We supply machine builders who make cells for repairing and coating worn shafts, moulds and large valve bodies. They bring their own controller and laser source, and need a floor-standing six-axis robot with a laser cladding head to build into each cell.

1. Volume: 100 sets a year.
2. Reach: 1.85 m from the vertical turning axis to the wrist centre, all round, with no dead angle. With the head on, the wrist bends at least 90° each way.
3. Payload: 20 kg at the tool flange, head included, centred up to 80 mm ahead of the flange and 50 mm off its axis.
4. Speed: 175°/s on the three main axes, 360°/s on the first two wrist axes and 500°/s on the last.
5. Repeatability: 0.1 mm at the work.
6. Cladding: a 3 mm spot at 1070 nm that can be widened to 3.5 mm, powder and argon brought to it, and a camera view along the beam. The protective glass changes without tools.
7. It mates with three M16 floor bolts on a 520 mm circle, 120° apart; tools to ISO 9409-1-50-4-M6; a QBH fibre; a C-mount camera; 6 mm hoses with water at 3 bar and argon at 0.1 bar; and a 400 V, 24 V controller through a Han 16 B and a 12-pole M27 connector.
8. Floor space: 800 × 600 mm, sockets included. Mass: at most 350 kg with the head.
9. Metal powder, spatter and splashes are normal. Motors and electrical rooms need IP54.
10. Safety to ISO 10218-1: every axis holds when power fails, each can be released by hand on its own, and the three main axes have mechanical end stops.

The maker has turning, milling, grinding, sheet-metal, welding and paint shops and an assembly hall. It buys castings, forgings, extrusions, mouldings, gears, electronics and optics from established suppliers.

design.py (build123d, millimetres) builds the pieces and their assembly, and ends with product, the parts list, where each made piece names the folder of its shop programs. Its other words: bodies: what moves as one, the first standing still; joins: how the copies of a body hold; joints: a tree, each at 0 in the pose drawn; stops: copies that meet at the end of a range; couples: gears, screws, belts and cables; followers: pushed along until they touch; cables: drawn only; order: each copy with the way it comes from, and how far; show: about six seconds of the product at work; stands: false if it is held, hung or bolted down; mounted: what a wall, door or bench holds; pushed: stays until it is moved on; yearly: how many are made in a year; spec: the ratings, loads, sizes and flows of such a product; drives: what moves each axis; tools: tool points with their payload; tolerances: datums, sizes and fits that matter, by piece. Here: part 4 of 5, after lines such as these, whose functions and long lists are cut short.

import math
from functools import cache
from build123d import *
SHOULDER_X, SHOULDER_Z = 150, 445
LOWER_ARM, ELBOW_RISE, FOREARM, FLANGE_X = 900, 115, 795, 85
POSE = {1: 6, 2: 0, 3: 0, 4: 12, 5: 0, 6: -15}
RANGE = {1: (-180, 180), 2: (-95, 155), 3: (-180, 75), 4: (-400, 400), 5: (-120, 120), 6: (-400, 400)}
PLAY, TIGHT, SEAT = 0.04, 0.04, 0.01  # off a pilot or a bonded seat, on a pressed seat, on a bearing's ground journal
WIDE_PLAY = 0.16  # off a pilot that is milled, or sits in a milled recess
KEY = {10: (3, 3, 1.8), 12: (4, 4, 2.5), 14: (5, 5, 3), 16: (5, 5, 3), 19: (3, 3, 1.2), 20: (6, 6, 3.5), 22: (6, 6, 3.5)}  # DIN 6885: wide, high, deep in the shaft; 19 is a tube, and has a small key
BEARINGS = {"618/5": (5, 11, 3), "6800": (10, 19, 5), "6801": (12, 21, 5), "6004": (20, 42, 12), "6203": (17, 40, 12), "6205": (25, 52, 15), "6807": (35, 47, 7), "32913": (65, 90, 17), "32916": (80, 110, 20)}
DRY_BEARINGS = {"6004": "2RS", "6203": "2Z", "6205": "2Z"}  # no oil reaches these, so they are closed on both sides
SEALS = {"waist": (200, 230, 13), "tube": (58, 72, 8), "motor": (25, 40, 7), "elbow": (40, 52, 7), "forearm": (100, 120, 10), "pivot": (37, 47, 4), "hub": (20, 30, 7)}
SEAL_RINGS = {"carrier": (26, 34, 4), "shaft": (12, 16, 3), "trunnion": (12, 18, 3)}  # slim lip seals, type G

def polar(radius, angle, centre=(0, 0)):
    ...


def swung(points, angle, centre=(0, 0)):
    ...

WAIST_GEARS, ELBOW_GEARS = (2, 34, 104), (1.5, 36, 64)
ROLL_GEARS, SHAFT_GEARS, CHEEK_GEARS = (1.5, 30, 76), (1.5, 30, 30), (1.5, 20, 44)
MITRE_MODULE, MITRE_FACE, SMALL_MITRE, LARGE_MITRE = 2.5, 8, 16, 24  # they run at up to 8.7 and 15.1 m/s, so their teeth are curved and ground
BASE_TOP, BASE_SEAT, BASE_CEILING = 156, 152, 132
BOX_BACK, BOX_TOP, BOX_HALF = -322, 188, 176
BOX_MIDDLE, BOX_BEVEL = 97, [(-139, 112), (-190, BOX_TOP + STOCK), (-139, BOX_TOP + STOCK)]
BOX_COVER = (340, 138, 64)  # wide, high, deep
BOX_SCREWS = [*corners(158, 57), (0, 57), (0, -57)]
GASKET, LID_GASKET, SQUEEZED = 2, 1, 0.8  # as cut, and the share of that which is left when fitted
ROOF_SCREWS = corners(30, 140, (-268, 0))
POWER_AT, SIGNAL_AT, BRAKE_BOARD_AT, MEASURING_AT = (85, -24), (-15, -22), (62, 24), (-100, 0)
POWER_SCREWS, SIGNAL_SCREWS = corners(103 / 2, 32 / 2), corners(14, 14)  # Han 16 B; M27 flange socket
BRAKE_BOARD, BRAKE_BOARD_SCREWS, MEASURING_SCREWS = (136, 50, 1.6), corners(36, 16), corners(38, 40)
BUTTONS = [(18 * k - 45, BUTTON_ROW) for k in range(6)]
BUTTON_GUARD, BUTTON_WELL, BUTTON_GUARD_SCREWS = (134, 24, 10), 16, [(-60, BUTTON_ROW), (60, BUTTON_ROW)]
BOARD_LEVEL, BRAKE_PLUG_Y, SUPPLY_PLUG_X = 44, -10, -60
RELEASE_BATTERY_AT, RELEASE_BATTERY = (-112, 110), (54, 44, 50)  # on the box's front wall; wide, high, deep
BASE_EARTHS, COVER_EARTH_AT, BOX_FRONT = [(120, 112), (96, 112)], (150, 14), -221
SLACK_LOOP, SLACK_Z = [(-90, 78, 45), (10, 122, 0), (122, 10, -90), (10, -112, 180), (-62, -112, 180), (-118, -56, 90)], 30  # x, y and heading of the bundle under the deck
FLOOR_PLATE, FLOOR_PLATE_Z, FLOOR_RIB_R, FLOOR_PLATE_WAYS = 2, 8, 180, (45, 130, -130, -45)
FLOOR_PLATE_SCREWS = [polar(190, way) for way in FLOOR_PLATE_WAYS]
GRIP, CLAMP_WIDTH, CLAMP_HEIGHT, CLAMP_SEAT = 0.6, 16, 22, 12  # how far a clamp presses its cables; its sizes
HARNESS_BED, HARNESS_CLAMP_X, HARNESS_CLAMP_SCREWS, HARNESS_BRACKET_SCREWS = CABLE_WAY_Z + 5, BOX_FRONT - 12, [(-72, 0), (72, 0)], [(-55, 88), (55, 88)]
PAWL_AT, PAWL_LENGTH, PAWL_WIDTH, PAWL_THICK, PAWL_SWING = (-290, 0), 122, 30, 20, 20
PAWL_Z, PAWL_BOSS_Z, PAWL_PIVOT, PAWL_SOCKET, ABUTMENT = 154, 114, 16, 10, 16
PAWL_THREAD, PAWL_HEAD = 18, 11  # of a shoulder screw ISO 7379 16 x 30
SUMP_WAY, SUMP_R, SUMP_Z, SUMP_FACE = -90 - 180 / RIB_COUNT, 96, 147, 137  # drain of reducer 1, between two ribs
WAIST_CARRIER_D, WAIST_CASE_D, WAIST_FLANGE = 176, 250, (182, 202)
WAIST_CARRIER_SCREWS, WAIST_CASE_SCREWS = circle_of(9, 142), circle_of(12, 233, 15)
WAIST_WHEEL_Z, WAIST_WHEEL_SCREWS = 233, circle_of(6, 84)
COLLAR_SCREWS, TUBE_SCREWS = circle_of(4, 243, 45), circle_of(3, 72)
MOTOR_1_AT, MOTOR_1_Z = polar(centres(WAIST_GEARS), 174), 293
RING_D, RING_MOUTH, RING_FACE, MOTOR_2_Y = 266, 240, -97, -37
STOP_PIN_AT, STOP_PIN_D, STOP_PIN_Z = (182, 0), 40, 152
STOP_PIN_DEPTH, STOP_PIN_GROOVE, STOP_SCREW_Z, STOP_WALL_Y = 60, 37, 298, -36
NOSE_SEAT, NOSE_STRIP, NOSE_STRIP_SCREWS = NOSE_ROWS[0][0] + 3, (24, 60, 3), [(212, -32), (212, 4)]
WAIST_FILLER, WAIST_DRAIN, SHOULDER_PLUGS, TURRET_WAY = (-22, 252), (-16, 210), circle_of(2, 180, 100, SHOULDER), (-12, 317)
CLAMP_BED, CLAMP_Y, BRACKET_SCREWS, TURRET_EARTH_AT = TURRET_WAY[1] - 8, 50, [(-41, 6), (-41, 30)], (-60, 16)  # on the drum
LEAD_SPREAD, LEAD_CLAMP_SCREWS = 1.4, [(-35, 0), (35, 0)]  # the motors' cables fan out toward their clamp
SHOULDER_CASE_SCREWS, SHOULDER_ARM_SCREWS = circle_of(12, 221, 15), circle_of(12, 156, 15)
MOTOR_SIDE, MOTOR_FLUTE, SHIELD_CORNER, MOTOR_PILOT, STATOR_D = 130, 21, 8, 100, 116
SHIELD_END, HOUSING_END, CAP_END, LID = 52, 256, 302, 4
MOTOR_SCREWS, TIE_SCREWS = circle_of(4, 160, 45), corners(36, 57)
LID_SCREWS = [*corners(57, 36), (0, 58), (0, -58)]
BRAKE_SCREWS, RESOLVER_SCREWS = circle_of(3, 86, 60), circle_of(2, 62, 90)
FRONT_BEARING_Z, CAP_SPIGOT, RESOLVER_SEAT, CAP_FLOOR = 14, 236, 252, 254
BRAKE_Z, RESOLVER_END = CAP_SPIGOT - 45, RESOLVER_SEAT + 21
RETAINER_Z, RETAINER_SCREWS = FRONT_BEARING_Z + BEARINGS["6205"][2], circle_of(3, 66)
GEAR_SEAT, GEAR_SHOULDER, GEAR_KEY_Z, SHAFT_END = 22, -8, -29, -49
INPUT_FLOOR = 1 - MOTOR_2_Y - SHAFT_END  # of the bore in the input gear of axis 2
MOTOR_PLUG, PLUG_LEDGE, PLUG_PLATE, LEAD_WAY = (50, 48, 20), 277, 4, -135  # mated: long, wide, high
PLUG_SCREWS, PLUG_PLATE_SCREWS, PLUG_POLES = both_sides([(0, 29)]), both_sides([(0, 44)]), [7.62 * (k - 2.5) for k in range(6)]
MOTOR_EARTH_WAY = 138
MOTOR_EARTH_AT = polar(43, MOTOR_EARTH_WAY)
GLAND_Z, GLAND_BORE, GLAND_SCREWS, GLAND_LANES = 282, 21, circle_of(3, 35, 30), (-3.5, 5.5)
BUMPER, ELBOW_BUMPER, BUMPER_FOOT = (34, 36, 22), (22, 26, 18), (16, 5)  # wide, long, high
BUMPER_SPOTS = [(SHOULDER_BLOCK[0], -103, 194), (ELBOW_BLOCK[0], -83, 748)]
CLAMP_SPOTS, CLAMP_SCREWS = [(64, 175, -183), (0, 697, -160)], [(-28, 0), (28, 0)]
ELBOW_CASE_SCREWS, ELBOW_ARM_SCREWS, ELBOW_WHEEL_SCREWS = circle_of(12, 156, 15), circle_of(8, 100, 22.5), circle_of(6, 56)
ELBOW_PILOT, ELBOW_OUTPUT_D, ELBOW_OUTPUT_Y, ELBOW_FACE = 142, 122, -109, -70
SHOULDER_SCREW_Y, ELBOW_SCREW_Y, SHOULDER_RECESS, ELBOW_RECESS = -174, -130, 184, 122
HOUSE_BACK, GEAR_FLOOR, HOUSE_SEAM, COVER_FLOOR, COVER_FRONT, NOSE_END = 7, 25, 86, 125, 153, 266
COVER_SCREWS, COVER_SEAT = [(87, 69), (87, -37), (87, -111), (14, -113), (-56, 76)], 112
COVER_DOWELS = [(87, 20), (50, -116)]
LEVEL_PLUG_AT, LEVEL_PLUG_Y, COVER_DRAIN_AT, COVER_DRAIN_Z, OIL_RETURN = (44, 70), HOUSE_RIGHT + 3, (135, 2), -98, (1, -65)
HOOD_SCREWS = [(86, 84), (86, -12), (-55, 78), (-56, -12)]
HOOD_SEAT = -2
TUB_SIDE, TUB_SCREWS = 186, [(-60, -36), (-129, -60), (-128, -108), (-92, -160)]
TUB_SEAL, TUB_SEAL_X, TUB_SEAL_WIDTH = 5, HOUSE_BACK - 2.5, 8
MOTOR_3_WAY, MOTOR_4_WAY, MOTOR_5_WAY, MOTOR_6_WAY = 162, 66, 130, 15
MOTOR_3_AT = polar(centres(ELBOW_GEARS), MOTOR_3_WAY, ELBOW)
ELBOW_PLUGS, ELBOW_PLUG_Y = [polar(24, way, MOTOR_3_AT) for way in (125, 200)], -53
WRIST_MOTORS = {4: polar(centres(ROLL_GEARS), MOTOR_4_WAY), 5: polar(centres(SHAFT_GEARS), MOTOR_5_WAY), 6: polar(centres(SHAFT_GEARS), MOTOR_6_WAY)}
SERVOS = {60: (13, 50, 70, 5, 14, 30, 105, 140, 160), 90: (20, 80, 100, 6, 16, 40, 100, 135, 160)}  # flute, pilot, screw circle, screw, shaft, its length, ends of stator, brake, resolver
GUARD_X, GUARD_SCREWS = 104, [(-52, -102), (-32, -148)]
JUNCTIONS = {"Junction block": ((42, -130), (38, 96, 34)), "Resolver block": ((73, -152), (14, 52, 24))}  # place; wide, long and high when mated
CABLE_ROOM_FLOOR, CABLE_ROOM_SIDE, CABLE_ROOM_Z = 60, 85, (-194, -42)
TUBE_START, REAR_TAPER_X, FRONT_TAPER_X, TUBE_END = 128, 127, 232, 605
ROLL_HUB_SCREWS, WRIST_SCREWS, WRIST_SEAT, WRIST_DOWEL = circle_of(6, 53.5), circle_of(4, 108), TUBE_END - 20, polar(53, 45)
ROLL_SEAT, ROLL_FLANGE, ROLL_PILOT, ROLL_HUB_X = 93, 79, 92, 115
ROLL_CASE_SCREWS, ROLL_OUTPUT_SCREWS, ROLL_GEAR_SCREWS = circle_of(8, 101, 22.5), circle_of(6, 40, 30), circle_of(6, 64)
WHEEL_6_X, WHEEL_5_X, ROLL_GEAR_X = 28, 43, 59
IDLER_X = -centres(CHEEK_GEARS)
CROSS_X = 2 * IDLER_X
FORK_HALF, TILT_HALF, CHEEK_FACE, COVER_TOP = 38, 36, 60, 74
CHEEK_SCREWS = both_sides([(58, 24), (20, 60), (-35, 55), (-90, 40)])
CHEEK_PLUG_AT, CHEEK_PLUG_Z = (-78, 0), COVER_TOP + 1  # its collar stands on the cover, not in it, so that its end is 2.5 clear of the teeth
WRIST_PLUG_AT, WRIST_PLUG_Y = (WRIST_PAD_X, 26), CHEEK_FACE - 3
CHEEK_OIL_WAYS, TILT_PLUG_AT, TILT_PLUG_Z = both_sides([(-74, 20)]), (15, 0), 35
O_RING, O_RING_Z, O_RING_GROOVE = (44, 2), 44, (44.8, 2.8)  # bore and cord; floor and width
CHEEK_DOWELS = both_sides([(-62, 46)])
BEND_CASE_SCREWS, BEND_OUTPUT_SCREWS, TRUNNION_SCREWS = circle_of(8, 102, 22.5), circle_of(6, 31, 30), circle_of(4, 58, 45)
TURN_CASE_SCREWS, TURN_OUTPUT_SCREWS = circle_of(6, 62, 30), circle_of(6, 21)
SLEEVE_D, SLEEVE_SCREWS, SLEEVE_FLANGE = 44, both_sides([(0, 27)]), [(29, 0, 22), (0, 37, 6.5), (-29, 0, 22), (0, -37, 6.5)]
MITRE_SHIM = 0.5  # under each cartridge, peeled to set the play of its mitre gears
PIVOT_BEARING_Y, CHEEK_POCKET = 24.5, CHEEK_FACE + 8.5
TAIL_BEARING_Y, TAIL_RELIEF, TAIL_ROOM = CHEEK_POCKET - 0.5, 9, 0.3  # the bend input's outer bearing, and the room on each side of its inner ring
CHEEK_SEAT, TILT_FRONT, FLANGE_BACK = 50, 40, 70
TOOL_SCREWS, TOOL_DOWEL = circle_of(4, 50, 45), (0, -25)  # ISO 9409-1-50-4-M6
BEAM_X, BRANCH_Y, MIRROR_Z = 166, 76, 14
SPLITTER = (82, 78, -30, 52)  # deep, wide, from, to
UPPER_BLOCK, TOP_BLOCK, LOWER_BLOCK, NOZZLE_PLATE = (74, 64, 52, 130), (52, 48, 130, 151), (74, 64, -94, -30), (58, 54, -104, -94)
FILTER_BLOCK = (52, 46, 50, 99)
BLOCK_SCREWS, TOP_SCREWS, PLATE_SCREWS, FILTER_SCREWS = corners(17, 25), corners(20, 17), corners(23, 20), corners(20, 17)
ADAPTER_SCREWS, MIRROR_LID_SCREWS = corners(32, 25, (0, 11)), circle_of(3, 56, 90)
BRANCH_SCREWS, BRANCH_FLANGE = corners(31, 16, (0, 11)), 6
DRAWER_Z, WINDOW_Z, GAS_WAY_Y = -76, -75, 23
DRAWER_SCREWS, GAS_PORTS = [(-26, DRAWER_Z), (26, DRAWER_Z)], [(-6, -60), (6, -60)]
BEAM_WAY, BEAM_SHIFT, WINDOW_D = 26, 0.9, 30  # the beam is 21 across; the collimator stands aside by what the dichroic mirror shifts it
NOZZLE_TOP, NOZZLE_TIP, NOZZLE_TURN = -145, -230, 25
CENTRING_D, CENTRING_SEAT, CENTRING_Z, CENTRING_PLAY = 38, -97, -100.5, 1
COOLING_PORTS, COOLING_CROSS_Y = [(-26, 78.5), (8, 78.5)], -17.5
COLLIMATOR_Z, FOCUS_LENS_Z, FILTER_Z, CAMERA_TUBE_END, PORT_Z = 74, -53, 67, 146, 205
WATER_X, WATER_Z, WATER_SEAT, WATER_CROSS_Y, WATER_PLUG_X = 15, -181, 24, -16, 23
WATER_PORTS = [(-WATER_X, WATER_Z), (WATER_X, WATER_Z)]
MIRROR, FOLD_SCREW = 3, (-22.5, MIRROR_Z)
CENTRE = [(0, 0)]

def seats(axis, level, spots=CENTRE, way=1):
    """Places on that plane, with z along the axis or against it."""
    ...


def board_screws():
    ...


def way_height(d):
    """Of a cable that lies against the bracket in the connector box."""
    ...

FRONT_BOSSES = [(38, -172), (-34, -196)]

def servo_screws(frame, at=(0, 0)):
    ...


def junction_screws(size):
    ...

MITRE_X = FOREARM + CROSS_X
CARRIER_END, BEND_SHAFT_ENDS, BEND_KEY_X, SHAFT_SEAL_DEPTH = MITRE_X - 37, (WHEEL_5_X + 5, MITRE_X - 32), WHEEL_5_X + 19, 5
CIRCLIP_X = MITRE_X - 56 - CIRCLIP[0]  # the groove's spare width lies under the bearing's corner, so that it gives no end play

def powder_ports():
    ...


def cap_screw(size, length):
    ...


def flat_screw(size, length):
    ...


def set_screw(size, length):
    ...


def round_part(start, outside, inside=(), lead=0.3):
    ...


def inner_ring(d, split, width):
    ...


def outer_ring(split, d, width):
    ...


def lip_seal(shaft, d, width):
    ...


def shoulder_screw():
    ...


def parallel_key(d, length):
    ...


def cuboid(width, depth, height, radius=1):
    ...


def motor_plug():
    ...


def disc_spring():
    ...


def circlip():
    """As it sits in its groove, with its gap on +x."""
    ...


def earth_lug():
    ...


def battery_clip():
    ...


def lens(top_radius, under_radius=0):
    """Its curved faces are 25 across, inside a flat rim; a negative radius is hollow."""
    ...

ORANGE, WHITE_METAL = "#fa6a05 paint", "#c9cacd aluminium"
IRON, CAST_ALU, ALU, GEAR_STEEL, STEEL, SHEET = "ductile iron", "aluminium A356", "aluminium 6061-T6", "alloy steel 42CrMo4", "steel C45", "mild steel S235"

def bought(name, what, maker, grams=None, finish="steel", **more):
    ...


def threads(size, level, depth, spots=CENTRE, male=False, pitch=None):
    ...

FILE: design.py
bought("Laser filter", "filter glass KG5 30 x 3, blocks 1070 nm", (round_part, 0, [(30, 3)]), 5, "clear", material="glass")
bought("Focus lens", "fused silica convex lens 30 mm, f 175, coated for 1070 nm", (lens, 79), 8, "clear", material="glass")
bought("Meniscus lens", "fused silica meniscus lens 30 mm, f 200, coated for 1070 nm", (lens, -180, 60), 7, "clear", material="glass")
bought("Convex lens", "fused silica convex lens 30 mm, f 200, coated for 1070 nm", (lens, 90), 8, "clear", material="glass")
bought("Dichroic mirror", "fused silica dichroic mirror 42 x 42 x 3, passes 1070 nm and reflects visible light", (cuboid, 42, MIRROR, 42), 12, "clear", material="glass")
bought("Fold mirror", "fused silica mirror 33 x 34 x 3", (cuboid, 33, MIRROR, 34), 7, "chrome", material="glass")
bought("Window", "protective window 30 x 4", (round_part, 0, [(WINDOW_D, 4)]), 6, "clear", material="glass")
bought("Window seal", "silicone sealing ring for a 30 mm cover glass", (round_part, 0, [(WINDOW_D + 0.8, 2), (BEAM_WAY + 3, 3.4)], [(BEAM_WAY + 0.2, 3.4)]), 1, "red rubber", material="silicone")
bought("Hose fitting", "push-in fitting M5 for 6 mm hose", (round_part, -4, [(5, 0), (10, 12), (8, 15)], [(2.5, 15)]), 5, threads=threads(5, 0, -4, male=True))
bought("Camera plug", "flanged dust plug for a C-mount", (round_part, PORT_Z - 5, [(25.4 + TIGHT, PORT_Z), (30, PORT_Z + 5)]), 5, "light grey plastic", material="LDPE")
bought("Steady bush", "oil-impregnated sintered bronze bush 12 x 14 x 15, for 6 m/s", (round_part, 0, [(14 - PLAY, 15)], [(12.1, 15)]), 4, "brass")
bought("Mitre shim", "laminated peel washer 4.3 x 8", (round_part, 0, [(8, MITRE_SHIM)], [(4.3, MITRE_SHIM)], 0), 0.2)
bought("End washer", "large washer ISO 7093 4.3 x 12 x 1", (round_part, 0, [(12, 1)], [(4.3, 1)], 0), 0.8)
bought("Bearing spring", "ball bearing disc spring washer 39.6 x 25.5 x 0.5, 1.3 high", (disc_spring,), 3, material="spring steel", flexible=True)
bought("Carrier circlip", "retaining ring for bores DIN 472 42 x 1.75", (circlip,), 5.4, "blackened steel", material="spring steel", flexible=True)
bought("Motor plug", "pluggable terminal block and flanged socket, 6 poles at 7.62 pitch, 630 V 32 A, keyed", (motor_plug,), 55, "green plastic")
bought("Pinion washer", "large washer ISO 7094 9 x 28 x 3", (round_part, 0, [(28, 3)], [(9, 3)], 0), 13)
bought("Earth lug", "angled ring terminal M5 with serrated face, for the earth wire", (earth_lug,), 2, "brass", material="copper")
bought("Battery clip", "spring clip for a 20 mm battery pack", (battery_clip,), 2, material="spring steel", flexible=True)
bought("Drawer screw", "knurled thumb screw DIN 464 M3x9", (round_part, -9, [(3, 0), (6, 6), (12, 12)]), 6, threads=threads(3, 0, -9, male=True))

# ================================================================ frames of the links
TURRET = Rot(0, 0, -90)
BASE = TURRET * Rot(0, 0, -POSE[1])
ARM = TURRET * Pos(SHOULDER_X, 0, SHOULDER_Z)
HOUSE = ARM * Pos(0, 0, LOWER_ARM + ELBOW_RISE)
WRIST = HOUSE * Pos(FOREARM, 0, 0) * Rot(POSE[4], 0, 0)
HEAD_AT = WRIST * Rot(POSE[6], 0, 0) * Pos(BEAM_X, 0, 0)
AHEAD, TO_LEFT, TO_RIGHT, FLIP = Plane.YZ.location, Rot(-90, 0, 0), Rot(90, 0, 0), Rot(180, 0, 0)
TUBE = HOUSE * Rot(POSE[4], 0, 0) * AHEAD
FLANGE = WRIST * Rot(POSE[6], 0, 0) * AHEAD
AXIS_2, AXIS_3 = ARM * TO_RIGHT, ARM * Pos(0, 0, LOWER_ARM) * TO_RIGHT
MOTOR_1 = TURRET * Pos(*MOTOR_1_AT, MOTOR_1_Z) * Rot(0, 0, 90)
MOTOR_2 = ARM * Pos(0, MOTOR_2_Y, 0) * TO_LEFT * Rot(0, 0, 180)
PANEL = BASE * Plane((BOX_BACK - GASKET * SQUEEZED, 0, BOX_MIDDLE), (0, 1, 0), (-1, 0, 0)).location
EARTH_LUGS = {f"base lug {k}": ("base", BASE * seat * Rot(0, 0, 90)) for k, seat in enumerate(seats("X", BOX_FRONT, BASE_EARTHS, -1), 1)}
EARTH_LUGS |= {"cover lug": ("base", PANEL * Pos(*COVER_EARTH_AT, BOARD_LEVEL) * FLIP * Rot(0, 0, 90)), "turret lug": ("turret", TURRET * Pos(*TURRET_EARTH_AT, MOTOR_1_Z) * Rot(0, 0, 90))}
EARTH_LUGS |= {f"motor lug {k}": ("turret", motor * Pos(*MOTOR_EARTH_AT, CAP_FLOOR) * Rot(0, 0, MOTOR_EARTH_WAY + 90)) for k, motor in enumerate((MOTOR_1, MOTOR_2), 1)}
NOZZLE_AT = HEAD_AT * Rot(0, 0, NOZZLE_TURN)
CHEEKS = {5: WRIST * TO_LEFT, 6: WRIST * TO_RIGHT}

# ================================================================ fitting, in the order of assembly
# Cap screws are class 12.9. Screws and set screws get thread locker, and the fixed faces and plugs round oil or water get anaerobic sealant.
# "glue" on a round seat is retaining compound. The forearm is dry, and lip seals part the oil rooms at its ends. With the forearm level:
#   the arm house is filled at the top of the gear cover up to the plug in its right wall, and drained under the nose; the spur pair of axis 3 has a bath of its own
#   the wrist, whose cheeks are open to its neck by four oil ways, is filled up to the plugs in its pads, and drained with one cheek turned down
#   the shoulder is filled by dipstick to 45 under its filler's lower edge, which covers three quarters of the reducer and leaves air for the warm oil
#   the tilt housing is drained by its lower plug, and filled half, until oil stands at its two plugs when they are turned level
# The thin ball bearings have C3 clearance, and only one ring of each is pressed.
PLACES, BODIES, JOINS, JOINTS = {}, {"base": []}, [], []


def up(z):
    return Pos(0, 0, z)


def spin(angle):
    return Rot(0, 0, angle)


def point(frame, *at):
    return [round(v, 3) for v in (frame * Pos(*at)).position]


def heading(frame, *way):
    return [round(v, 6) for v in (frame * Pos(*way)).position - frame.position]


def meshing(turn, count, other_count, way):
    """How far a gear is turned to mesh with one that is turned by turn; way leads from that one to it."""
    return way + 180 + 180 / other_count - (turn - way) * count / other_count


def copy_of(name, body, place):
    PLACES.setdefault(name, []).append(place)
    BODIES.setdefault(body, []).append(last(name))
    return last(name)


def last(name):
    return f"{name}-{len(PLACES[name])}"


def step(copies, frame, way, travel):
    return [{"put": copies, "from": heading(frame, *(way if isinstance(way, tuple) else (0, 0, way))), "travel": travel}]


def put(name, body, places, way=1, travel=320, **joined):
    """Fits copies of a piece, which come from that way of their own frame; joined is kind=piece."""
    places = places if isinstance(places, list) else [places]
    copies = [copy_of(name, body, place) for place in places]
    JOINS.extend([copy, last(other), kind] for copy in copies for kind, other in joined.items())
    return step(copies, places[0], way, travel)


def unit(parts, way=1, travel=320):
    """Fits the (piece, body, place) parts of one bought unit."""
    return step([copy_of(*part) for part in parts], parts[0][2], way, travel)


def join(name, other, kind="press"):
    JOINS.append([last(name), last(other), kind])
    return []


def group(name, steps, frame, way=1, travel=400):
    return [{"group": name, "steps": steps}, *step(["@" + name], frame, way, travel)]


def screws(name, size, length, body, frame, axis, level, spots, way=1, finish="blackened steel"):
    bought(name, f"ISO4762 M{size}x{length}", (cap_screw, size, length), finish=finish)
    return put(name, body, [frame * seat for seat in seats(axis, level, spots, way)], travel=length + 90)


def grub(size, length, body, place):
    name = f"Set screw M{size}x{length}"
    bought(name, f"ISO4026 M{size}x{length}", (set_screw, size, length), material="stainless steel 304")
    return put(name, body, place, travel=60)


def dowels(name, d, length, body, frame, axis, level, spots, way, into):
    bought(name, f"hardened dowel pin ISO 8734 {d} m6 x {length}", (round_part, 0, [(d + SEAT, length)]), material="bearing steel 100Cr6")
    return put(name, body, [frame * seat for seat in seats(axis, level, spots, way)], travel=60, press=into)


def key(d, length, body, place, shaft):
    name = f"Key {KEY[d][0]}x{length}"
    bought(name, f"parallel key DIN 6885 A {KEY[d][0]}x{KEY[d][1]}x{length}", (parallel_key, d, length), material=STEEL)
    return put(name, body, place, (1, 0, 0), 40, press=shaft)


def bearing(code, place, way, shaft_body, housing_body, shaft=None, housing=None):
    d, outside, width = BEARINGS[code]
    split = round(d + 0.32 * (outside - d), 1)
    what = {"6807": "ball bearing 61807", "618/5": "ball bearing 618/5"}.get(code, f"tapered roller bearing {code}" if code.startswith("3") else f"BEARING {code}")
    if code in DRY_BEARINGS:
        what = f"ball bearing {code}-{DRY_BEARINGS[code]} C3, greased for life"
    inner, outer = (f"Bearing {code} {ring}".replace("/", " ") for ring in ("inner", "outer"))
    bought(inner, what, (inner_ring, d, split, width), material="bearing steel 100Cr6")
    bought(outer, what, (outer_ring, split, outside, width), material="bearing steel 100Cr6")
    steps = unit([(inner, shaft_body, place), (outer, housing_body, place)], way)
    return steps + (join(inner, shaft) if shaft else []) + (join(outer, housing) if housing else [])


def seal(which, body, place, way, housing):
    name = f"{which.capitalize()} seal"
    kind, sizes = ("rotary shaft seal DIN 3760", SEALS[which]) if which in SEALS else ("rotary shaft seal type G", SEAL_RINGS[which])
    bought(name, "{} {}x{}x{}".format(kind, *sizes), (lip_seal, *sizes), finish="black rubber", material="rubber FKM")
    return put(name, body, place, way, press=housing)


def earth_stud(lug):
    """Its seat is masked when the piece is painted."""
    body, place = EARTH_LUGS[lug]
    return put("Earth lug", body, place, travel=60) + screws("Earth screw", 5, 8, body, place, "Z", 1, CENTRE, finish="steel")


def clamp(name, body, place, spots):
    return put(name, body, place) + screws("Clamp screw", 5, 20, body, place, "Z", CLAMP_SEAT, spots)


def hinge(name, on, frame, moves=None, axis=None):
    JOINTS.append({"name": name, "type": "hinge", "on": on, "moves": moves or name, "at": point(frame, 0, 0, 0), "axis": heading(frame, 0, 0, 1)})
    if axis:
        JOINTS[-1]["range"] = [end - POSE[axis] for end in RANGE[axis]]


hinge("axis 1", "base", TURRET * up(WAIST_FLANGE[0]), "turret", 1)
hinge("axis 2", "turret", ARM * TO_LEFT * up(RING_FACE), "lower arm", 2)
hinge("axis 3", "lower arm", AXIS_3 * FLIP * up(ELBOW_FACE), "arm house", 3)
hinge("axis 4", "arm house", TUBE * up(FRONT_TAPER_X), "forearm", 4)
hinge("axis 5", "forearm", CHEEKS[5], "tilt", 5)
hinge("axis 6", "tilt", FLANGE * up(FLANGE_BACK), "flange", 6)


def large_motor(frame, axis):
    rotor = f"rotor {axis}"
    hinge(rotor, "turret", frame * up(FRONT_BEARING_Z))
    gland = frame * Pos(MOTOR_SIDE / 2, 0, GLAND_Z) * AHEAD
    steps = put("Motor shield", "turret", frame) + bearing("6205", frame * up(FRONT_BEARING_Z), 1, rotor, "turret", housing="Motor shield")
    steps += put("Bearing retainer", "turret", frame * up(RETAINER_Z)) + screws("Retainer screw", 4, 12, "turret", frame, "Z", RETAINER_Z + 3, RETAINER_SCREWS)
    shaft = put("Motor shaft", rotor, frame, press="Bearing 6205 inner") + put("Motor rotor", rotor, frame, -1, press="Motor shaft")
    shaft += key(20, 14, rotor, frame * up(BRAKE_Z + 10), "Motor shaft") + key(12, 8, rotor, frame * up(RESOLVER_END - 9), "Motor shaft")
    steps += group(f"{rotor} set", shaft, frame)  # a sleeve through the seal's seat backs the inner ring
    steps += seal("motor", "turret", frame * up(-4), -1, "Motor shield") + key(GEAR_SEAT, 32, rotor, frame * up(GEAR_KEY_Z), "Motor shaft")
    steps += group(f"stator of {rotor}", put("Motor housing", "turret", frame) + put("Motor stator", "turret", frame, press="Motor housing"), frame)  # shrunk in
    steps += screws("Shield screw", 5, 30, "turret", frame, "Z", SHIELD_END - 20, TIE_SCREWS, -1)
    cap = put("Motor cap", "turret", frame) + put("Bearing spring", "turret", frame * up(CAP_SPIGOT + 11.8), -1)
    cap += bearing("6203", frame * up(CAP_SPIGOT), -1, rotor, "turret", "Motor shaft")
    cap += unit([("Brake magnet", "turret", frame), ("Brake disc", rotor, frame)], -1) + screws("Brake screw", 5, 25, "turret", frame, "Z", CAP_FLOOR, BRAKE_SCREWS)
    steps += group(f"cap of {rotor}", cap, frame) + screws("Cap screw", 5, 30, "turret", frame, "Z", HOUSING_END + 20, TIE_SCREWS)
    steps += unit([("Resolver stator", "turret", frame), ("Resolver rotor", rotor, frame)]) + join("Resolver rotor", "Motor shaft", "glue")
    steps += screws("Resolver screw", 3, 8, "turret", frame, "Z", RESOLVER_SEAT + 3, RESOLVER_SCREWS)
    plug = frame * up(PLUG_LEDGE + PLUG_PLATE)
    steps += earth_stud(f"motor lug {axis}")
    steps += put("Plug plate", "turret", frame * up(PLUG_LEDGE)) + screws("Retainer screw", 4, 12, "turret", plug, "Z", 0, PLUG_PLATE_SCREWS)
    steps += put("Motor plug", "turret", plug) + screws("Plug screw", 3, 8, "turret", plug, "Z", 3, PLUG_SCREWS)
    steps += put("Gland plate", "turret", gland) + put("Grommet", "turret", gland, press="Gland plate")
    steps += screws("Gland screw", 4, 12, "turret", gland, "Z", 6, GLAND_SCREWS, finish=ORANGE)
    lid = frame * up(CAP_END + LID_GASKET * SQUEEZED)
    steps += put("Lid gasket", "turret", frame * up(CAP_END)) + put("Motor lid", "turret", lid)
    return steps + screws("Lid screw", 4, 12, "turret", lid, "Z", LID, LID_SCREWS, finish=ORANGE)


def servo(name, size, frame, rotor, pinion, turn):
    hinge(rotor, "arm house", frame)
    shaft = frame * spin(turn)
    steps = unit([(f"{name} stator", "arm house", frame), (f"{name} rotor", rotor, shaft), (f"{name} brake", "arm house", frame), (f"{name} resolver", "arm house", frame)])
    steps += put(pinion, rotor, shaft, press=f"{name} rotor")
    return group(f"servo of {rotor}", steps, frame, -1) + screws(f"{name} screw", SERVOS[size][3], 18, "arm house", frame, "Z", -8, servo_screws(size), -1)


def build_base():
    steps = put("Base", "base", BASE) + put("Oil plug", "base", BASE * spin(SUMP_WAY) * Pos(SUMP_FACE, 0, SUMP_Z) * AHEAD, travel=60) + put("Seal collar", "base", BASE)
    steps += screws("Collar screw", 5, 20, "base", BASE, "Z", 168, COLLAR_SCREWS) + seal("waist", "base", BASE * up(162), 1, "Seal collar")
    pawl = BASE * Pos(*PAWL_AT, PAWL_Z)
    hinge("pawl", "base", pawl * up(PAWL_THICK / 2))
    JOINTS[-1]["range"] = [-PAWL_SWING, PAWL_SWING]
    bought("Pawl screw", "shoulder screw ISO 7379 16 x 30, M12, class 12.9", (shoulder_screw,), 99, "blackened steel", threads=threads(12, 0, -PAWL_THREAD, male=True))
    steps += put("Stop pawl", "pawl", pawl) + put("Pawl screw", "base", pawl * up(-PAWL_SOCKET))
    bought("Roof screw", "ISO10642 M5x12", (flat_screw, 5, 12), finish=ORANGE)
    steps += put("Box roof", "base", BASE * up(BOX_TOP)) + put("Roof screw", "base", [BASE * seat for seat in seats("Z", BOX_TOP + 4, ROOF_SCREWS)])
    return steps + put("Rating plate", "base", BASE * Pos(-290, 92, BOX_TOP + 4), glue="Box roof")


def build_waist():
    hinge("waist input", "turret", TURRET * up(WAIST_WHEEL_Z))
    way = math.degrees(math.atan2(-MOTOR_1_AT[1], -MOTOR_1_AT[0]))
    wheel = TURRET * spin(meshing(90, *WAIST_GEARS[1:], way))
    turret = put("Turret", "turret", TURRET) + seal("tube", "turret", TURRET * up(264), -1, "Turret")
    put("Turret grommet", "turret", TURRET * seats("Y", -82, [TURRET_WAY])[0], press="Turret")
    turret.append({"put": [last("Turret grommet")], "path": [heading(TURRET, 0, 70, 0), heading(TURRET, -60, 200, 0)]})
    reducer = unit([("Waist reducer case", "turret", TURRET), ("Waist reducer carrier", "base", BASE), ("Waist reducer input", "waist input", wheel)])
    reducer += put("Waist wheel", "waist input", wheel * up(WAIST_WHEEL_Z)) + screws("Waist wheel screw", 5, 14, "waist input", wheel, "Z", WAIST_WHEEL_Z + 8, WAIST_WHEEL_SCREWS)
    turret += group("waist reducer", reducer, TURRET, -1) + screws("Waist case screw", 10, 25, "turret", TURRET, "Z", WAIST_FLANGE[1] - 10, WAIST_CASE_SCREWS, -1)
    pin = put("Stop pin", "turret", TURRET * Pos(*STOP_PIN_AT), -1) + grub(8, 20, "turret", TURRET * Pos(STOP_PIN_AT[0], -STOP_PIN_GROOVE / 2 - 20, STOP_SCREW_Z) * TO_RIGHT)
    strip = TURRET * up(NOSE_SEAT - NOSE_STRIP[2])
    steps = group("waist", turret + put("Nose strip", "turret", strip, -1) + screws("Strip screw", 4, 10, "turret", strip, "Z", 0, NOSE_STRIP_SCREWS, -1, "steel") + pin, TURRET)
    steps += screws("Waist carrier screw", 12, 40, "base", BASE, "Z", BASE_CEILING, WAIST_CARRIER_SCREWS, -1)
    steps += put("Waist cable tube", "base", BASE, -1) + screws("Tube screw", 5, 12, "base", BASE, "Z", BASE_CEILING - 4, TUBE_SCREWS, -1)
    steps += put("Floor plate", "base", BASE * up(FLOOR_PLATE_Z - FLOOR_PLATE), -1) + screws("Floor screw", 5, 12, "base", BASE, "Z", FLOOR_PLATE_Z - FLOOR_PLATE, FLOOR_PLATE_SCREWS, -1)
    bed = TURRET * Pos(TURRET_WAY[0], -CLAMP_Y, CLAMP_BED)
    anchor = put("Clamp bracket", "turret", TURRET) + put("Clamp liner", "turret", bed) + clamp("Cable clamp", "turret", bed, CLAMP_SCREWS)
    anchor += clamp("Lead clamp", "turret", TURRET * Pos(0, CLAMP_Y, CLAMP_BED), LEAD_CLAMP_SCREWS)
    steps += [{"group": "turret anchor", "steps": anchor}, {"put": ["@turret anchor"], "path": [heading(TURRET, 0, 0, 12), heading(TURRET, 0, 300, 0)]}]
    steps += screws("Anchor screw", 5, 25, "turret", TURRET, "Z", CLAMP_BED, BRACKET_SCREWS) + earth_stud("turret lug")
    motor = large_motor(MOTOR_1, 1) + put("Waist pinion", "rotor 1", MOTOR_1, -1) + put("Pinion washer", "rotor 1", MOTOR_1 * up(SHAFT_END - 4), -1)
    steps += group("motor 1", motor + screws("Pinion screw", 8, 20, "rotor 1", MOTOR_1, "Z", SHAFT_END - 4, CENTRE, -1), MOTOR_1)
    steps += screws("Motor screw", 8, 65, "turret", MOTOR_1, "Z", SHIELD_END, MOTOR_SCREWS)
    return steps + put("Oil plug", "turret", [TURRET * seat for seat in seats("Y", 146, [WAIST_FILLER, WAIST_DRAIN]) + seats("Y", -30, SHOULDER_PLUGS)])


def build_shoulder():
    """The motor's shaft slides into the reducer's input gear, whose screw goes in through the output."""
    steps = unit([("Shoulder reducer case", "turret", AXIS_2), ("Shoulder reducer output", "lower arm", AXIS_2), ("Shoulder reducer input", "rotor 2", AXIS_2 * spin(180))])
    steps += screws("Shoulder case screw", 10, 45, "turret", AXIS_2, "Z", 127, SHOULDER_CASE_SCREWS)
    steps += group("motor 2", large_motor(MOTOR_2, 2), MOTOR_2)
    steps += screws("Shoulder motor screw", 8, 60, "turret", MOTOR_2, "Z", SHIELD_END, MOTOR_SCREWS)
    steps += screws("Input screw", 8, 30, "rotor 2", AXIS_2, "Z", INPUT_FLOOR + 12, CENTRE) + put("Reducer cap", "lower arm", AXIS_2 * up(152), press="Shoulder reducer output")
    arm = put("Lower arm", "lower arm", ARM)
    for side in (-1, 1):
        for (half, y, z), name, toward in zip(BUMPER_SPOTS, ("Bumper", "Elbow bumper"), (-1, 1)):
            place = ARM * seats("X", side * half, [(y, z)], side)[0] * spin(90 - 90 * side * toward)
            arm += put(name, "lower arm", place) + screws("Bumper screw", 5, 12, "lower arm", place, "Z", BUMPER_FOOT[1], CENTRE, finish=ORANGE)
    return steps + group("lower arm set", arm, AXIS_2) + screws("Shoulder arm screw", 12, 35, "lower arm", AXIS_2, "Z", -SHOULDER_SCREW_Y, SHOULDER_ARM_SCREWS)


SHAFTS_TURN = POSE[4] + 180 / SMALL_MITRE  # both wheels stand tooth behind tooth, so that the pinion of axis 5 slides in through the first
BACK_WALL = HOUSE * AHEAD
MOTOR_3 = HOUSE * TO_RIGHT * Pos(*MOTOR_3_AT)


def build_elbow():
    hinge("elbow input", "arm house", AXIS_3 * FLIP * up(ELBOW_FACE))
    house = put("Arm house", "arm house", HOUSE) + group("elbow tube", put("Elbow cable tube", "arm house", AXIS_3, glue="Arm house") + put("Elbow grommet", "arm house", AXIS_3, -1, press="Elbow cable tube"), AXIS_3)
    reducer = unit([("Elbow reducer case", "arm house", AXIS_3), ("Elbow reducer output", "lower arm", AXIS_3), ("Elbow reducer input", "elbow input", AXIS_3)])
    reducer += put("Elbow wheel", "elbow input", AXIS_3, -1) + screws("Elbow wheel screw", 4, 20, "elbow input", AXIS_3, "Z", 28, ELBOW_WHEEL_SCREWS, -1)
    house += group("elbow reducer", reducer, AXIS_3) + screws("Elbow case screw", 6, 30, "arm house", AXIS_3, "Z", 89, ELBOW_CASE_SCREWS)
    for name, (at, size) in JUNCTIONS.items():
        junction = HOUSE * seats("X", CABLE_ROOM_FLOOR, [at], -1)[0]
        house += put(name, "arm house", junction) + screws("Junction screw", 4, 10, "arm house", junction, "Z", 3, junction_screws(size))
    house += servo("Elbow servo", 90, MOTOR_3, "rotor 3", "Elbow pinion", meshing(0, ELBOW_GEARS[2], ELBOW_GEARS[1], MOTOR_3_WAY))
    house += put("Oil plug", "arm house", BACK_WALL * Pos(*FRONT_BOSSES[0], 82)) + put("Oil plug", "arm house", [HOUSE * seat for seat in seats("Y", ELBOW_PLUG_Y, ELBOW_PLUGS, -1)])
    house += put("Oil plug", "arm house", HOUSE * seats("Y", LEVEL_PLUG_Y, [LEVEL_PLUG_AT], -1)[0])
    steps = group("elbow", house, AXIS_3, -1) + screws("Elbow arm screw", 8, 35, "lower arm", AXIS_3, "Z", -ELBOW_SCREW_Y, ELBOW_ARM_SCREWS)
    return steps + seal("elbow", "lower arm", AXIS_3 * up(-ELBOW_SCREW_Y - SEALS["elbow"][2]), 1, "Lower arm")


def build_forearm():
    drive = BACK_WALL * spin(SHAFTS_TURN)
    hinge("roll input", "arm house", BACK_WALL * up(ROLL_FLANGE))
    hinge("shaft 5", "forearm", drive * up(TUBE_START))
    hinge("shaft 6", "forearm", drive * up(TUBE_START))
    arm = put("Gear cover", "arm house", HOUSE)
    arm += bearing("32916", TUBE * up(FRONT_TAPER_X), 1, "forearm", "arm house", housing="Gear cover")
    arm += seal("forearm", "arm house", TUBE * up(NOSE_END - SEALS["forearm"][2]), 1, "Gear cover")
    arm += put("Forearm tube", "forearm", TUBE, press="Bearing 32916 inner") + bearing("32913", TUBE * up(REAR_TAPER_X), -1, "forearm", "arm house", "Forearm tube", "Gear cover")
    arm += bearing("6004", TUBE * up(TUBE_START + 4), -1, "shaft 5", "forearm")
    shafts = put("Bend shaft", "shaft 5", drive, press="Bearing 6004 inner")
    shafts += put("Steady bush", "shaft 5", drive * up(354), travel=400, glue="Bend shaft")  # halves the inner shaft's span, which would whirl at 3,800 rpm
    for end in (drive * up(BEND_SHAFT_ENDS[0]), drive * up(BEND_SHAFT_ENDS[1]) * FLIP):
        shafts += seal("shaft", "shaft 5", end * up(SHAFT_SEAL_DEPTH - SEAL_RINGS["shaft"][2]), -1, "Bend shaft")
    shafts += put("Turn shaft", "shaft 6", drive, travel=700)
    shafts += bearing("6004", TUBE * up(MITRE_X - 56), 1, "shaft 5", "forearm", "Bend shaft") + put("Shaft carrier", "forearm", TUBE, press="Bearing 6004 outer")
    shafts += put("Carrier circlip", "forearm", TUBE * up(CIRCLIP_X), -1, 650, snap="Shaft carrier")  # over the shafts' rear end; a sleeve pushes it down the bore
    shafts += seal("carrier", "forearm", TUBE * up(CARRIER_END) * FLIP, -1, "Shaft carrier")
    shafts += bearing("6800", TUBE * up(MITRE_X - 32), 1, "shaft 6", "shaft 5", "Turn shaft") + key(10, 6, "shaft 6", drive * up(MITRE_X - 21), "Turn shaft")
    shafts += put("Driving mitre", "shaft 5", TUBE * spin(180 / LARGE_MITRE) * up(MITRE_X) * FLIP, -1, press="Bend shaft")
    shafts += put("Small mitre", "shaft 6", drive * up(MITRE_X) * FLIP, -1, glue="Turn shaft")
    arm += group("inner shafts", shafts, TUBE, travel=700) + join("Shaft carrier", "Forearm tube")  # before the hub goes on, a stepped sleeve backs the tube and the rear bearing's inner ring
    arm += group("roll hub set", put("Roll hub", "forearm", TUBE) + seal("hub", "forearm", TUBE * up(REAR_TAPER_X - SEALS["hub"][2]), 1, "Roll hub") + put("Preload shim", "forearm", TUBE * up(REAR_TAPER_X)), TUBE, -1)
    arm += screws("Roll hub screw", 5, 16, "forearm", TUBE, "Z", ROLL_HUB_X + 6, ROLL_HUB_SCREWS, -1)
    arm += unit([("Roll reducer case", "arm house", BACK_WALL), ("Roll reducer output", "forearm", TUBE), ("Roll reducer input", "roll input", TUBE)], -1)
    arm += screws("Roll case screw", 5, 25, "arm house", BACK_WALL, "Z", ROLL_FLANGE, ROLL_CASE_SCREWS, -1)
    arm += screws("Roll output screw", 5, 12, "forearm", TUBE, "Z", ROLL_HUB_X - 5, ROLL_OUTPUT_SCREWS, -1)
    arm += put("Roll gear", "roll input", TUBE, -1) + screws("Roll gear screw", 4, 12, "roll input", TUBE, "Z", ROLL_GEAR_X + 4.5, ROLL_GEAR_SCREWS, -1)
    key(19, 8, "shaft 5", drive * up(BEND_KEY_X), "Bend shaft")
    arm.append({"put": [last("Key 3x8")], "path": [heading(drive, 3, 0, 0), heading(drive, 0, 0, -80)]})
    arm += put("Bend wheel", "shaft 5", drive, -1, glue="Bend shaft") + bearing("6800", TUBE * up(WHEEL_5_X), -1, "shaft 6", "shaft 5", "Turn shaft")
    arm += key(10, 6, "shaft 6", drive * up(WHEEL_6_X + 6), "Turn shaft") + put("Turn wheel", "shaft 6", drive, -1, glue="Turn shaft")
    steps = dowels("Cover dowel", 6, 20, "arm house", HOUSE, "X", HOUSE_SEAM - 10, COVER_DOWELS, 1, "Arm house")
    steps += group("forearm set", arm, TUBE) + screws("Gear cover screw", 8, 40, "arm house", HOUSE, "X", COVER_SEAT, COVER_SCREWS, finish=ORANGE)
    steps += put("Oil plug", "arm house", BACK_WALL * Pos(15, 98, 138)) + put("Oil plug", "arm house", HOUSE * Pos(*COVER_DRAIN_AT, COVER_DRAIN_Z) * FLIP, travel=50)
    steps += put("Guard plate", "arm house", BACK_WALL * up(GUARD_X)) + screws("Guard screw", 6, 12, "arm house", HOUSE, "X", GUARD_X + 3, GUARD_SCREWS, finish="steel")
    for axis, pinion, turn in (
        (4, "Roll pinion", meshing(POSE[4], ROLL_GEARS[2], ROLL_GEARS[1], MOTOR_4_WAY)),
        (5, "Bend pinion", meshing(SHAFTS_TURN, *SHAFT_GEARS[1:], MOTOR_5_WAY)),
        (6, "Turn pinion", meshing(SHAFTS_TURN, *SHAFT_GEARS[1:], MOTOR_6_WAY)),
    ):
        steps += servo("Wrist servo", 60, BACK_WALL * Pos(*WRIST_MOTORS[axis], HOUSE_BACK), f"rotor {axis}", pinion, turn)
    return steps


def cartridge(sleeve, shaft, shoulder, inner_end, frame, body):
    """A cross shaft in its two bearings, with its spur gear on."""
    hinge(body, "forearm", frame * up(CHEEK_SEAT))
    steps = put(sleeve, "forearm", frame)
    if sleeve == "Trunnion":  # two seals back to back part the oil of the tilt housing from that of the cheek
        for mouth in (up(inner_end + 6), up(CHEEK_FACE - 7) * FLIP):
            steps += seal("trunnion", "forearm", frame * mouth, -1, sleeve)
    steps += put(shaft, body, frame)
    steps += bearing("6801", frame * up(inner_end), -1, body, "forearm", shaft) + bearing("6801", frame * up(CHEEK_FACE - 6), 1, body, "forearm", shaft)
    steps += key(10, 6, body, frame * up(shoulder - 3.5), shaft) + key(10, 6, body, frame * up(CHEEK_FACE + 3), shaft)
    return steps + put("Cheek gear", body, frame, glue=shaft)


def end_screw(shoulder, frame, body):
    """Draws a mitre gear against the shoulder of its cross shaft."""
    return put("End washer", body, frame * up(shoulder - 9), -1) + screws("Mitre screw", 4, 12, body, frame, "Z", shoulder - 9, CENTRE, -1)

def build_wrist():
    left, right, nose = CHEEKS[5], CHEEKS[6], WRIST * AHEAD
    hinge("bend input", "forearm", left * up(CHEEK_SEAT))
    hinge("turn input", "tilt", nose * up(TILT_FRONT))
    wrist = put("Wrist housing", "forearm", WRIST)
    for axis, shaft, shoulder in ((5, "Short cross shaft", 35), (6, "Long cross shaft", 25)):
        frame, body = CHEEKS[axis] * Pos(CROSS_X, 0), f"cross shaft {axis}"
        sleeve = cartridge("Bearing sleeve", shaft, shoulder, 35, frame, body)
        if axis == 6:
            sleeve += put("Small mitre left", body, frame, -1) + end_screw(shoulder, frame, body)
        wrist += put("Mitre shim", "forearm", [frame * seat for seat in seats("Z", CHEEK_SEAT, SLEEVE_SCREWS)]) + group(f"cartridge {axis}", sleeve, frame)
        wrist += screws("Sleeve screw", 4, 12, "forearm", frame, "Z", CHEEK_SEAT + MITRE_SHIM + 4, SLEEVE_SCREWS)
        if axis == 5:  # the large gear comes through the neck, and its screw through the seat of the other cartridge
            wrist.append({"put": [copy_of("Driven mitre", body, frame)], "path": [heading(frame, 0, 0, -20), heading(frame, -200, 0, 0)]})
            wrist += end_screw(shoulder, frame, body)
    tilt = put("Tilt housing", "tilt", WRIST)
    for side in (-1, 1):
        tilt += put("Oil plug", "tilt", WRIST * seats("Z", side * TILT_PLUG_Z, [TILT_PLUG_AT], side)[0])
    turn_in = nose * spin(180 / SMALL_MITRE)
    reducer = unit([("Turn reducer case", "tilt", nose), ("Turn reducer output", "flange", FLANGE), ("Turn reducer input", "turn input", turn_in)])
    tilt += group("turn reducer", reducer + put("Small mitre", "turn input", turn_in, -1, glue="Turn reducer input"), nose)
    tilt += screws("Turn case screw", 3, 30, "tilt", nose, "Z", TILT_FRONT + 24, TURN_CASE_SCREWS)
    flange = put("Tool flange", "flange", FLANGE) + dowels("Tool dowel", 6, 20, "flange", FLANGE, "Z", FLANGE_X - 10, [TOOL_DOWEL], 1, "Tool flange")
    tilt += group("flange set", flange, FLANGE) + screws("Flange screw", 4, 12, "flange", FLANGE, "Z", FLANGE_BACK + 4, TURN_OUTPUT_SCREWS)
    wrist += group("tilt set", tilt, nose)
    wrist += unit([("Bend reducer case", "forearm", left), ("Bend reducer output", "tilt", left), ("Bend reducer input", "bend input", left)])
    wrist += screws("Bend case screw", 3, 12, "forearm", left, "Z", CHEEK_SEAT + 6, BEND_CASE_SCREWS) + screws("Bend output screw", 5, 12, "tilt", left, "Z", TILT_HALF + 4, BEND_OUTPUT_SCREWS)
    wrist += put("Cheek gear", "bend input", left, glue="Bend reducer input")
    pivot = cartridge("Trunnion", "Long cross shaft", 25, 25, right, "pivot shaft")
    pivot += put("Trunnion ring", "forearm", right * up(O_RING_Z), -1)
    pivot += seal("pivot", "tilt", right * up(TILT_HALF - SEALS["pivot"][2]), -1, "Tilt housing")
    pivot += bearing("6807", right * up(PIVOT_BEARING_Y), -1, "forearm", "tilt", "Trunnion") + put("Small mitre left", "pivot shaft", right, -1) + end_screw(25, right, "pivot shaft")
    wrist += put("Trunnion shim", "forearm", right * up(CHEEK_SEAT)) + group("pivot", pivot, right)  # a forked spacer in the gap presses the seal home
    wrist += screws("Trunnion screw", 4, 10, "forearm", right, "Z", CHEEK_SEAT + MITRE_SHIM + 4, TRUNNION_SCREWS)
    for axis, frame in CHEEKS.items():
        idler = frame * Pos(IDLER_X, 0) * spin(180 / CHEEK_GEARS[2])
        hinge(f"idler {axis}", "forearm", idler * up(CHEEK_FACE + 3))
        cover = put("Wrist cover", "forearm", frame)
        if axis == 5:  # pressed into the cover on the bench, it slides onto the reducer's input, so that no press force passes the wave generator
            cover += bearing("618/5", frame * up(TAIL_BEARING_Y), -1, "bend input", "forearm", housing="Wrist cover")
        cover += put("Idler", f"idler {axis}", idler, -1)
        cover += bearing("6800", idler * up(CHEEK_FACE + 1), -1, "forearm", f"idler {axis}", housing="Idler") + join("Bearing 6800 inner", "Wrist cover", "glue")
        wrist += dowels("Wrist dowel", 4, 12, "forearm", frame, "Z", CHEEK_FACE - 7, CHEEK_DOWELS, 1, "Wrist housing") + group(f"cheek cover {axis}", cover, frame)
        wrist += screws("Wrist cover screw", 5, 12, "forearm", frame, "Z", CHEEK_FACE + 4, CHEEK_SCREWS, finish=ORANGE) + put("Drain plug", "forearm", frame * Pos(*CHEEK_PLUG_AT, CHEEK_PLUG_Z))
    for side in (-1, 1):
        wrist += put("Oil plug", "forearm", WRIST * seats("Y", side * WRIST_PLUG_Y, [WRIST_PLUG_AT], side)[0])
    steps = dowels("Wrist dowel", 4, 12, "forearm", TUBE, "Z", TUBE_END - 6, [WRIST_DOWEL], 1, "Forearm tube")
    steps += group("wrist", wrist, nose)
    for spot in WRIST_SCREWS:  # laid into its notch, then driven
        screws("Wrist screw", 6, 30, "forearm", TUBE, "Z", WRIST_SEAT, [spot], -1)
        steps.append({"put": [last("Wrist screw")], "path": [heading(TUBE, 0, 0, -36), heading(TUBE, 4 * spot[0], 4 * spot[1], 0)]})
    return steps


def build_head():
    """The beam runs straight from the fibre to the nozzle; the camera's branch looks in over the dichroic mirror. The head is built and aligned on a clean bench, and goes on closed."""
    at, top, branch = HEAD_AT, HEAD_AT * Pos(0, -BEAM_SHIFT), HEAD_AT * Pos(0, BRANCH_Y)
    lid, plug = at * up(MIRROR_Z) * AHEAD, branch * up(MIRROR_Z) * seats("X", 0, way=-1)[0]
    steps = put("Splitter block", "flange", at)
    steps += group("splitter", put("Splitter lid", "flange", lid) + put("Dichroic mirror", "flange", lid * spin(45) * Pos(0, MIRROR / 2, -18), -1, glue="Splitter lid"), lid)
    steps += screws("Splitter screw", 3, 8, "flange", lid, "Z", SPLITTER[0] / 2 + 2.5, MIRROR_LID_SCREWS, finish="steel")
    upper = put("Upper block", "flange", top) + put("Convex lens", "flange", top * up(COLLIMATOR_Z - 5), -1) + put("Meniscus lens", "flange", top * up(COLLIMATOR_Z - 10), -1)
    upper += put("Lens ring", "flange", top * up(COLLIMATOR_Z - 10) * FLIP)
    upper += put("Hose fitting", "flange", [top * seat for seat in seats("Y", -UPPER_BLOCK[1] / 2, COOLING_PORTS, -1)])
    upper += grub(5, 5, "flange", top * seats("X", -UPPER_BLOCK[0] / 2, [(COOLING_CROSS_Y, COOLING_PORTS[1][1])], -1)[0])
    steps += group("collimator", upper, top) + screws("Block screw", 4, 40, "flange", top, "Z", UPPER_BLOCK[2] + 32, BLOCK_SCREWS, finish="steel")
    steps += put("Top block", "flange", top) + screws("Head screw", 4, 16, "flange", top, "Z", TOP_BLOCK[2] + 8, TOP_SCREWS, finish="steel")
    steps += put("Fibre socket", "flange", top) + put("Fibre plug", "flange", top, press="Fibre socket")
    steps += put("Mirror block", "flange", at, (0, 1, 0)) + screws("Branch screw", 4, 16, "flange", at, "Y", SPLITTER[1] / 2 + BRANCH_FLANGE, BRANCH_SCREWS)
    steps += group("fold", put("Mirror plug", "flange", plug) + put("Fold mirror", "flange", plug * spin(-45) * Pos(0, MIRROR / 2, -14), -1, glue="Mirror plug"), plug)
    steps += grub(3, 5, "flange", at * seats("Y", BRANCH_Y + FILTER_BLOCK[1] / 2 - WIDE_PLAY / 2, [FOLD_SCREW])[0])
    steps += put("Filter block", "flange", branch) + screws("Head screw", 4, 16, "flange", branch, "Z", FILTER_BLOCK[2] + 10, FILTER_SCREWS, finish="steel")
    steps += put("Laser filter", "flange", branch * up(FILTER_Z)) + put("Lens ring", "flange", branch * up(FILTER_Z + 3))
    steps += put("Camera tube", "flange", branch) + put("Camera lens", "flange", branch) + put("Camera plug", "flange", branch, press="Camera lens")
    lower = put("Lower block", "flange", at) + put("Focus lens", "flange", at * up(FOCUS_LENS_Z)) + put("Lens ring", "flange", at * up(FOCUS_LENS_Z + 5))
    drawer = put("Window drawer", "flange", at) + put("Window", "flange", at * up(WINDOW_Z)) + put("Window seal", "flange", at * up(WINDOW_Z + 4), press="Window drawer")
    lower += group("drawer", drawer, at, (1, 0, 0)) + put("Drawer screw", "flange", [at * seat for seat in seats("X", LOWER_BLOCK[0] / 2 + 4, DRAWER_SCREWS)])
    lower += put("Hose fitting", "flange", [at * seat for seat in seats("Y", LOWER_BLOCK[1] / 2, GAS_PORTS)])
    steps += group("focus", lower, at, -1) + screws("Block screw", 4, 40, "flange", at, "Z", LOWER_BLOCK[3] - 32, BLOCK_SCREWS, -1, "steel")
    plate = put("Nozzle plate", "flange", at) + put("Centring ring", "flange", at)
    for way in range(0, 360, 90):
        plate += grub(3, 8, "flange", at * spin(way) * Pos(CENTRING_D / 2 + 8, 0, CENTRING_Z) * AHEAD)
    steps += group("centring", plate, at, -1) + screws("Plate screw", 4, 12, "flange", at, "Z", NOZZLE_PLATE[3] - 5, PLATE_SCREWS, -1, "steel")
    steps += put("Nozzle barrel", "flange", at, -1) + put("Lock ring", "flange", at, -1)
    nozzle = put("Nozzle", "flange", NOZZLE_AT)
    for port in powder_ports():
        nozzle += put("Powder jet", "flange", NOZZLE_AT * port, solder="Nozzle") + put("Powder tube", "flange", NOZZLE_AT * port, solder="Nozzle")  # with silver solder
    nozzle += put("Hose fitting", "flange", [NOZZLE_AT * seat for seat in seats("Y", WATER_SEAT, WATER_PORTS)])
    nozzle += grub(5, 5, "flange", NOZZLE_AT * Pos(WATER_PLUG_X, WATER_CROSS_Y, WATER_Z) * AHEAD)
    return group("head", steps + group("nozzle set", nozzle, at, -1), FLANGE)


def fit_head():
    steps = put("Head adapter", "flange", FLANGE) + screws("Tool screw", 6, 20, "flange", FLANGE, "Z", FLANGE_X + 10, TOOL_SCREWS)
    return steps + build_head() + screws("Adapter screw", 5, 70, "flange", HEAD_AT, "X", SPLITTER[0] / 2 - 21, ADAPTER_SCREWS, finish="steel")


def close_covers():
    cover = put("Elbow motor cover", "arm house", HOUSE) + put("Elbow cover seal", "arm house", BACK_WALL * up(TUB_SEAL_X), glue="Elbow motor cover")
    steps = put("Elbow cover gasket", "arm house", HOUSE * TO_RIGHT * up(-LID_GASKET), -1) + group("elbow cover", cover, HOUSE, (0, 1, 0))
    steps += screws("Elbow cover screw", 4, 20, "arm house", HOUSE, "Y", -12, TUB_SCREWS, -1)
    steps += put("Hood gasket", "arm house", BACK_WALL * up(HOUSE_BACK - LID_GASKET), -1) + put("Motor hood", "arm house", HOUSE, (-1, 0, 0))
    for spot in HOOD_SCREWS:  # laid into its pocket, then driven
        screws("Hood screw", 5, 16, "arm house", HOUSE, "X", HOOD_SEAT, [spot], -1)
        steps.append({"put": [last("Hood screw")], "path": [heading(HOUSE, -20, 0, 0), heading(HOUSE, 0, math.copysign(18, spot[0]), 0), heading(HOUSE, 0, 0, 200)]})
    face, inside = PANEL * up(BOX_COVER[2]), PANEL * Pos(*MEASURING_AT, BOARD_LEVEL) * FLIP
    panel = put("Socket cover", "base", PANEL) + put("Power socket", "base", face * Pos(*POWER_AT)) + put("Signal socket", "base", face * Pos(*SIGNAL_AT))
    panel += screws("Socket screw", 4, 10, "base", face, "Z", 4, swung(POWER_SCREWS, 0, POWER_AT) + swung(SIGNAL_SCREWS, 0, SIGNAL_AT), finish="steel")
    panel += put("Button cap", "base", [face * Pos(*spot, -1) for spot in swung(BUTTONS, 0, BRAKE_BOARD_AT)], snap="Socket cover")
    guard = face * Pos(*BRAKE_BOARD_AT)
    panel += put("Button guard", "base", guard) + screws("Socket screw", 4, 10, "base", guard, "Z", BUTTON_GUARD[2] / 2, BUTTON_GUARD_SCREWS, finish="steel")
    panel += put("Brake board", "base", PANEL * Pos(*BRAKE_BOARD_AT, BOARD_LEVEL - BRAKE_BOARD[2]), -1)
    panel += put("Measuring board", "base", inside) + put("Battery clip", "base", [inside * Pos(-22, y, 1.6) for y in (-17, 17)], solder="Measuring board")
    panel += put("Battery", "base", inside * Pos(-22, 0, 2.1), clamp="Battery clip") + earth_stud("cover lug")
    panel += screws("Board screw", 3, 8, "base", PANEL, "Z", BOARD_LEVEL - BRAKE_BOARD[2], board_screws(), -1, "steel")
    copy_of("Harness seal", "base", BASE * seats("X", BOX_FRONT + 3)[0])  # sunk, so that the bracket does not pinch it
    steps.append({"put": [last("Harness seal")], "path": [heading(BASE, -40, 0, 0), heading(BASE, 0, 0, 30), heading(BASE, -200, 0, 0)]})
    anchor = put("Harness bracket", "base", BASE) + clamp("Harness clamp", "base", BASE * Pos(HARNESS_CLAMP_X, 0, HARNESS_BED) * spin(90) * FLIP, HARNESS_CLAMP_SCREWS)
    steps += join("Harness seal", "Base") + [{"group": "base anchor", "steps": anchor}, {"put": ["@base anchor"], "path": [heading(BASE, -20, 0, 0), heading(BASE, 0, 0, 18), heading(BASE, -200, 0, 0)]}]
    steps += screws("Bracket screw", 5, 30, "base", BASE, "X", HARNESS_CLAMP_X - CLAMP_WIDTH / 2, HARNESS_BRACKET_SCREWS, -1) + earth_stud("base lug 1") + earth_stud("base lug 2")
    pack = BASE * seats("X", BOX_FRONT, [RELEASE_BATTERY_AT], -1)[0]
    steps += put("Release battery", "base", pack) + screws("Junction screw", 4, 10, "base", pack, "Z", 3, junction_screws(RELEASE_BATTERY))
    steps += put("Socket gasket", "base", PANEL * up(-GASKET * SQUEEZED)) + group("socket panel", panel, PANEL) + screws("Box screw", 6, 75, "base", face, "Z", 0, BOX_SCREWS)
    for x, z, y in CLAMP_SPOTS:
        bed = ARM * seats("Y", y, [(x, z)], -1)[0]
        steps += put("Clamp liner", "lower arm", bed) + clamp("Cable clamp", "lower arm", bed, CLAMP_SCREWS)
    return steps


ORDER = build_base() + build_waist() + build_shoulder() + build_elbow() + build_forearm() + build_wrist() + close_covers() + fit_head()

# ================================================================ harness
FRAMES = {"panel": ("base", PANEL), "base": ("base", BASE), "turret": ("turret", TURRET), "arm": ("lower arm", ARM), "house": ("arm house", HOUSE), "motor 1": ("turret", MOTOR_1), "motor 2": ("turret", MOTOR_2)}
FRAMES |= EARTH_LUGS
GREEN_YELLOW = "#9cc020 plastic"


def cable(d, finish, *route):
    through = [[FRAMES[name][0], point(FRAMES[name][1], *at), heading(FRAMES[name][1], *Vector(way).normalized())] for name, at, way in route]
    return {"d": d, "finish": finish, "through": through}


def through_waist(run, bed):
    """From the clamp in the connector box round the slack loop and up the cable tube, to its bed in a clamp on the turret.
    Between the two clamps 1.2 m are free, so that half a turn of axis 1 twists a cable 150 degrees a metre."""
    (d, lane, x, y), out = run, math.copysign(1, bed[1])
    route = [("base", (at, lane, way_height(d)), (1, 0, 0)) for at in (HARNESS_CLAMP_X - CLAMP_WIDTH / 2, BOX_FRONT + 25)]
    route += [("base", (*polar(y, way + 90, at), SLACK_Z - x), (*polar(1, way), 0)) for *at, way in SLACK_LOOP]
    route += [("base", (-62, y, SLACK_Z + 10 - x), (1, 0, 0.2)), ("base", (x, y, 122), (0, 0, 1)), ("turret", (x, y, 276), (0, 0, 1))]
    return route + [("turret", Vector(bed) + (0, side * out * CLAMP_WIDTH / 2), (0, out, 0)) for side in (-1, 1)]
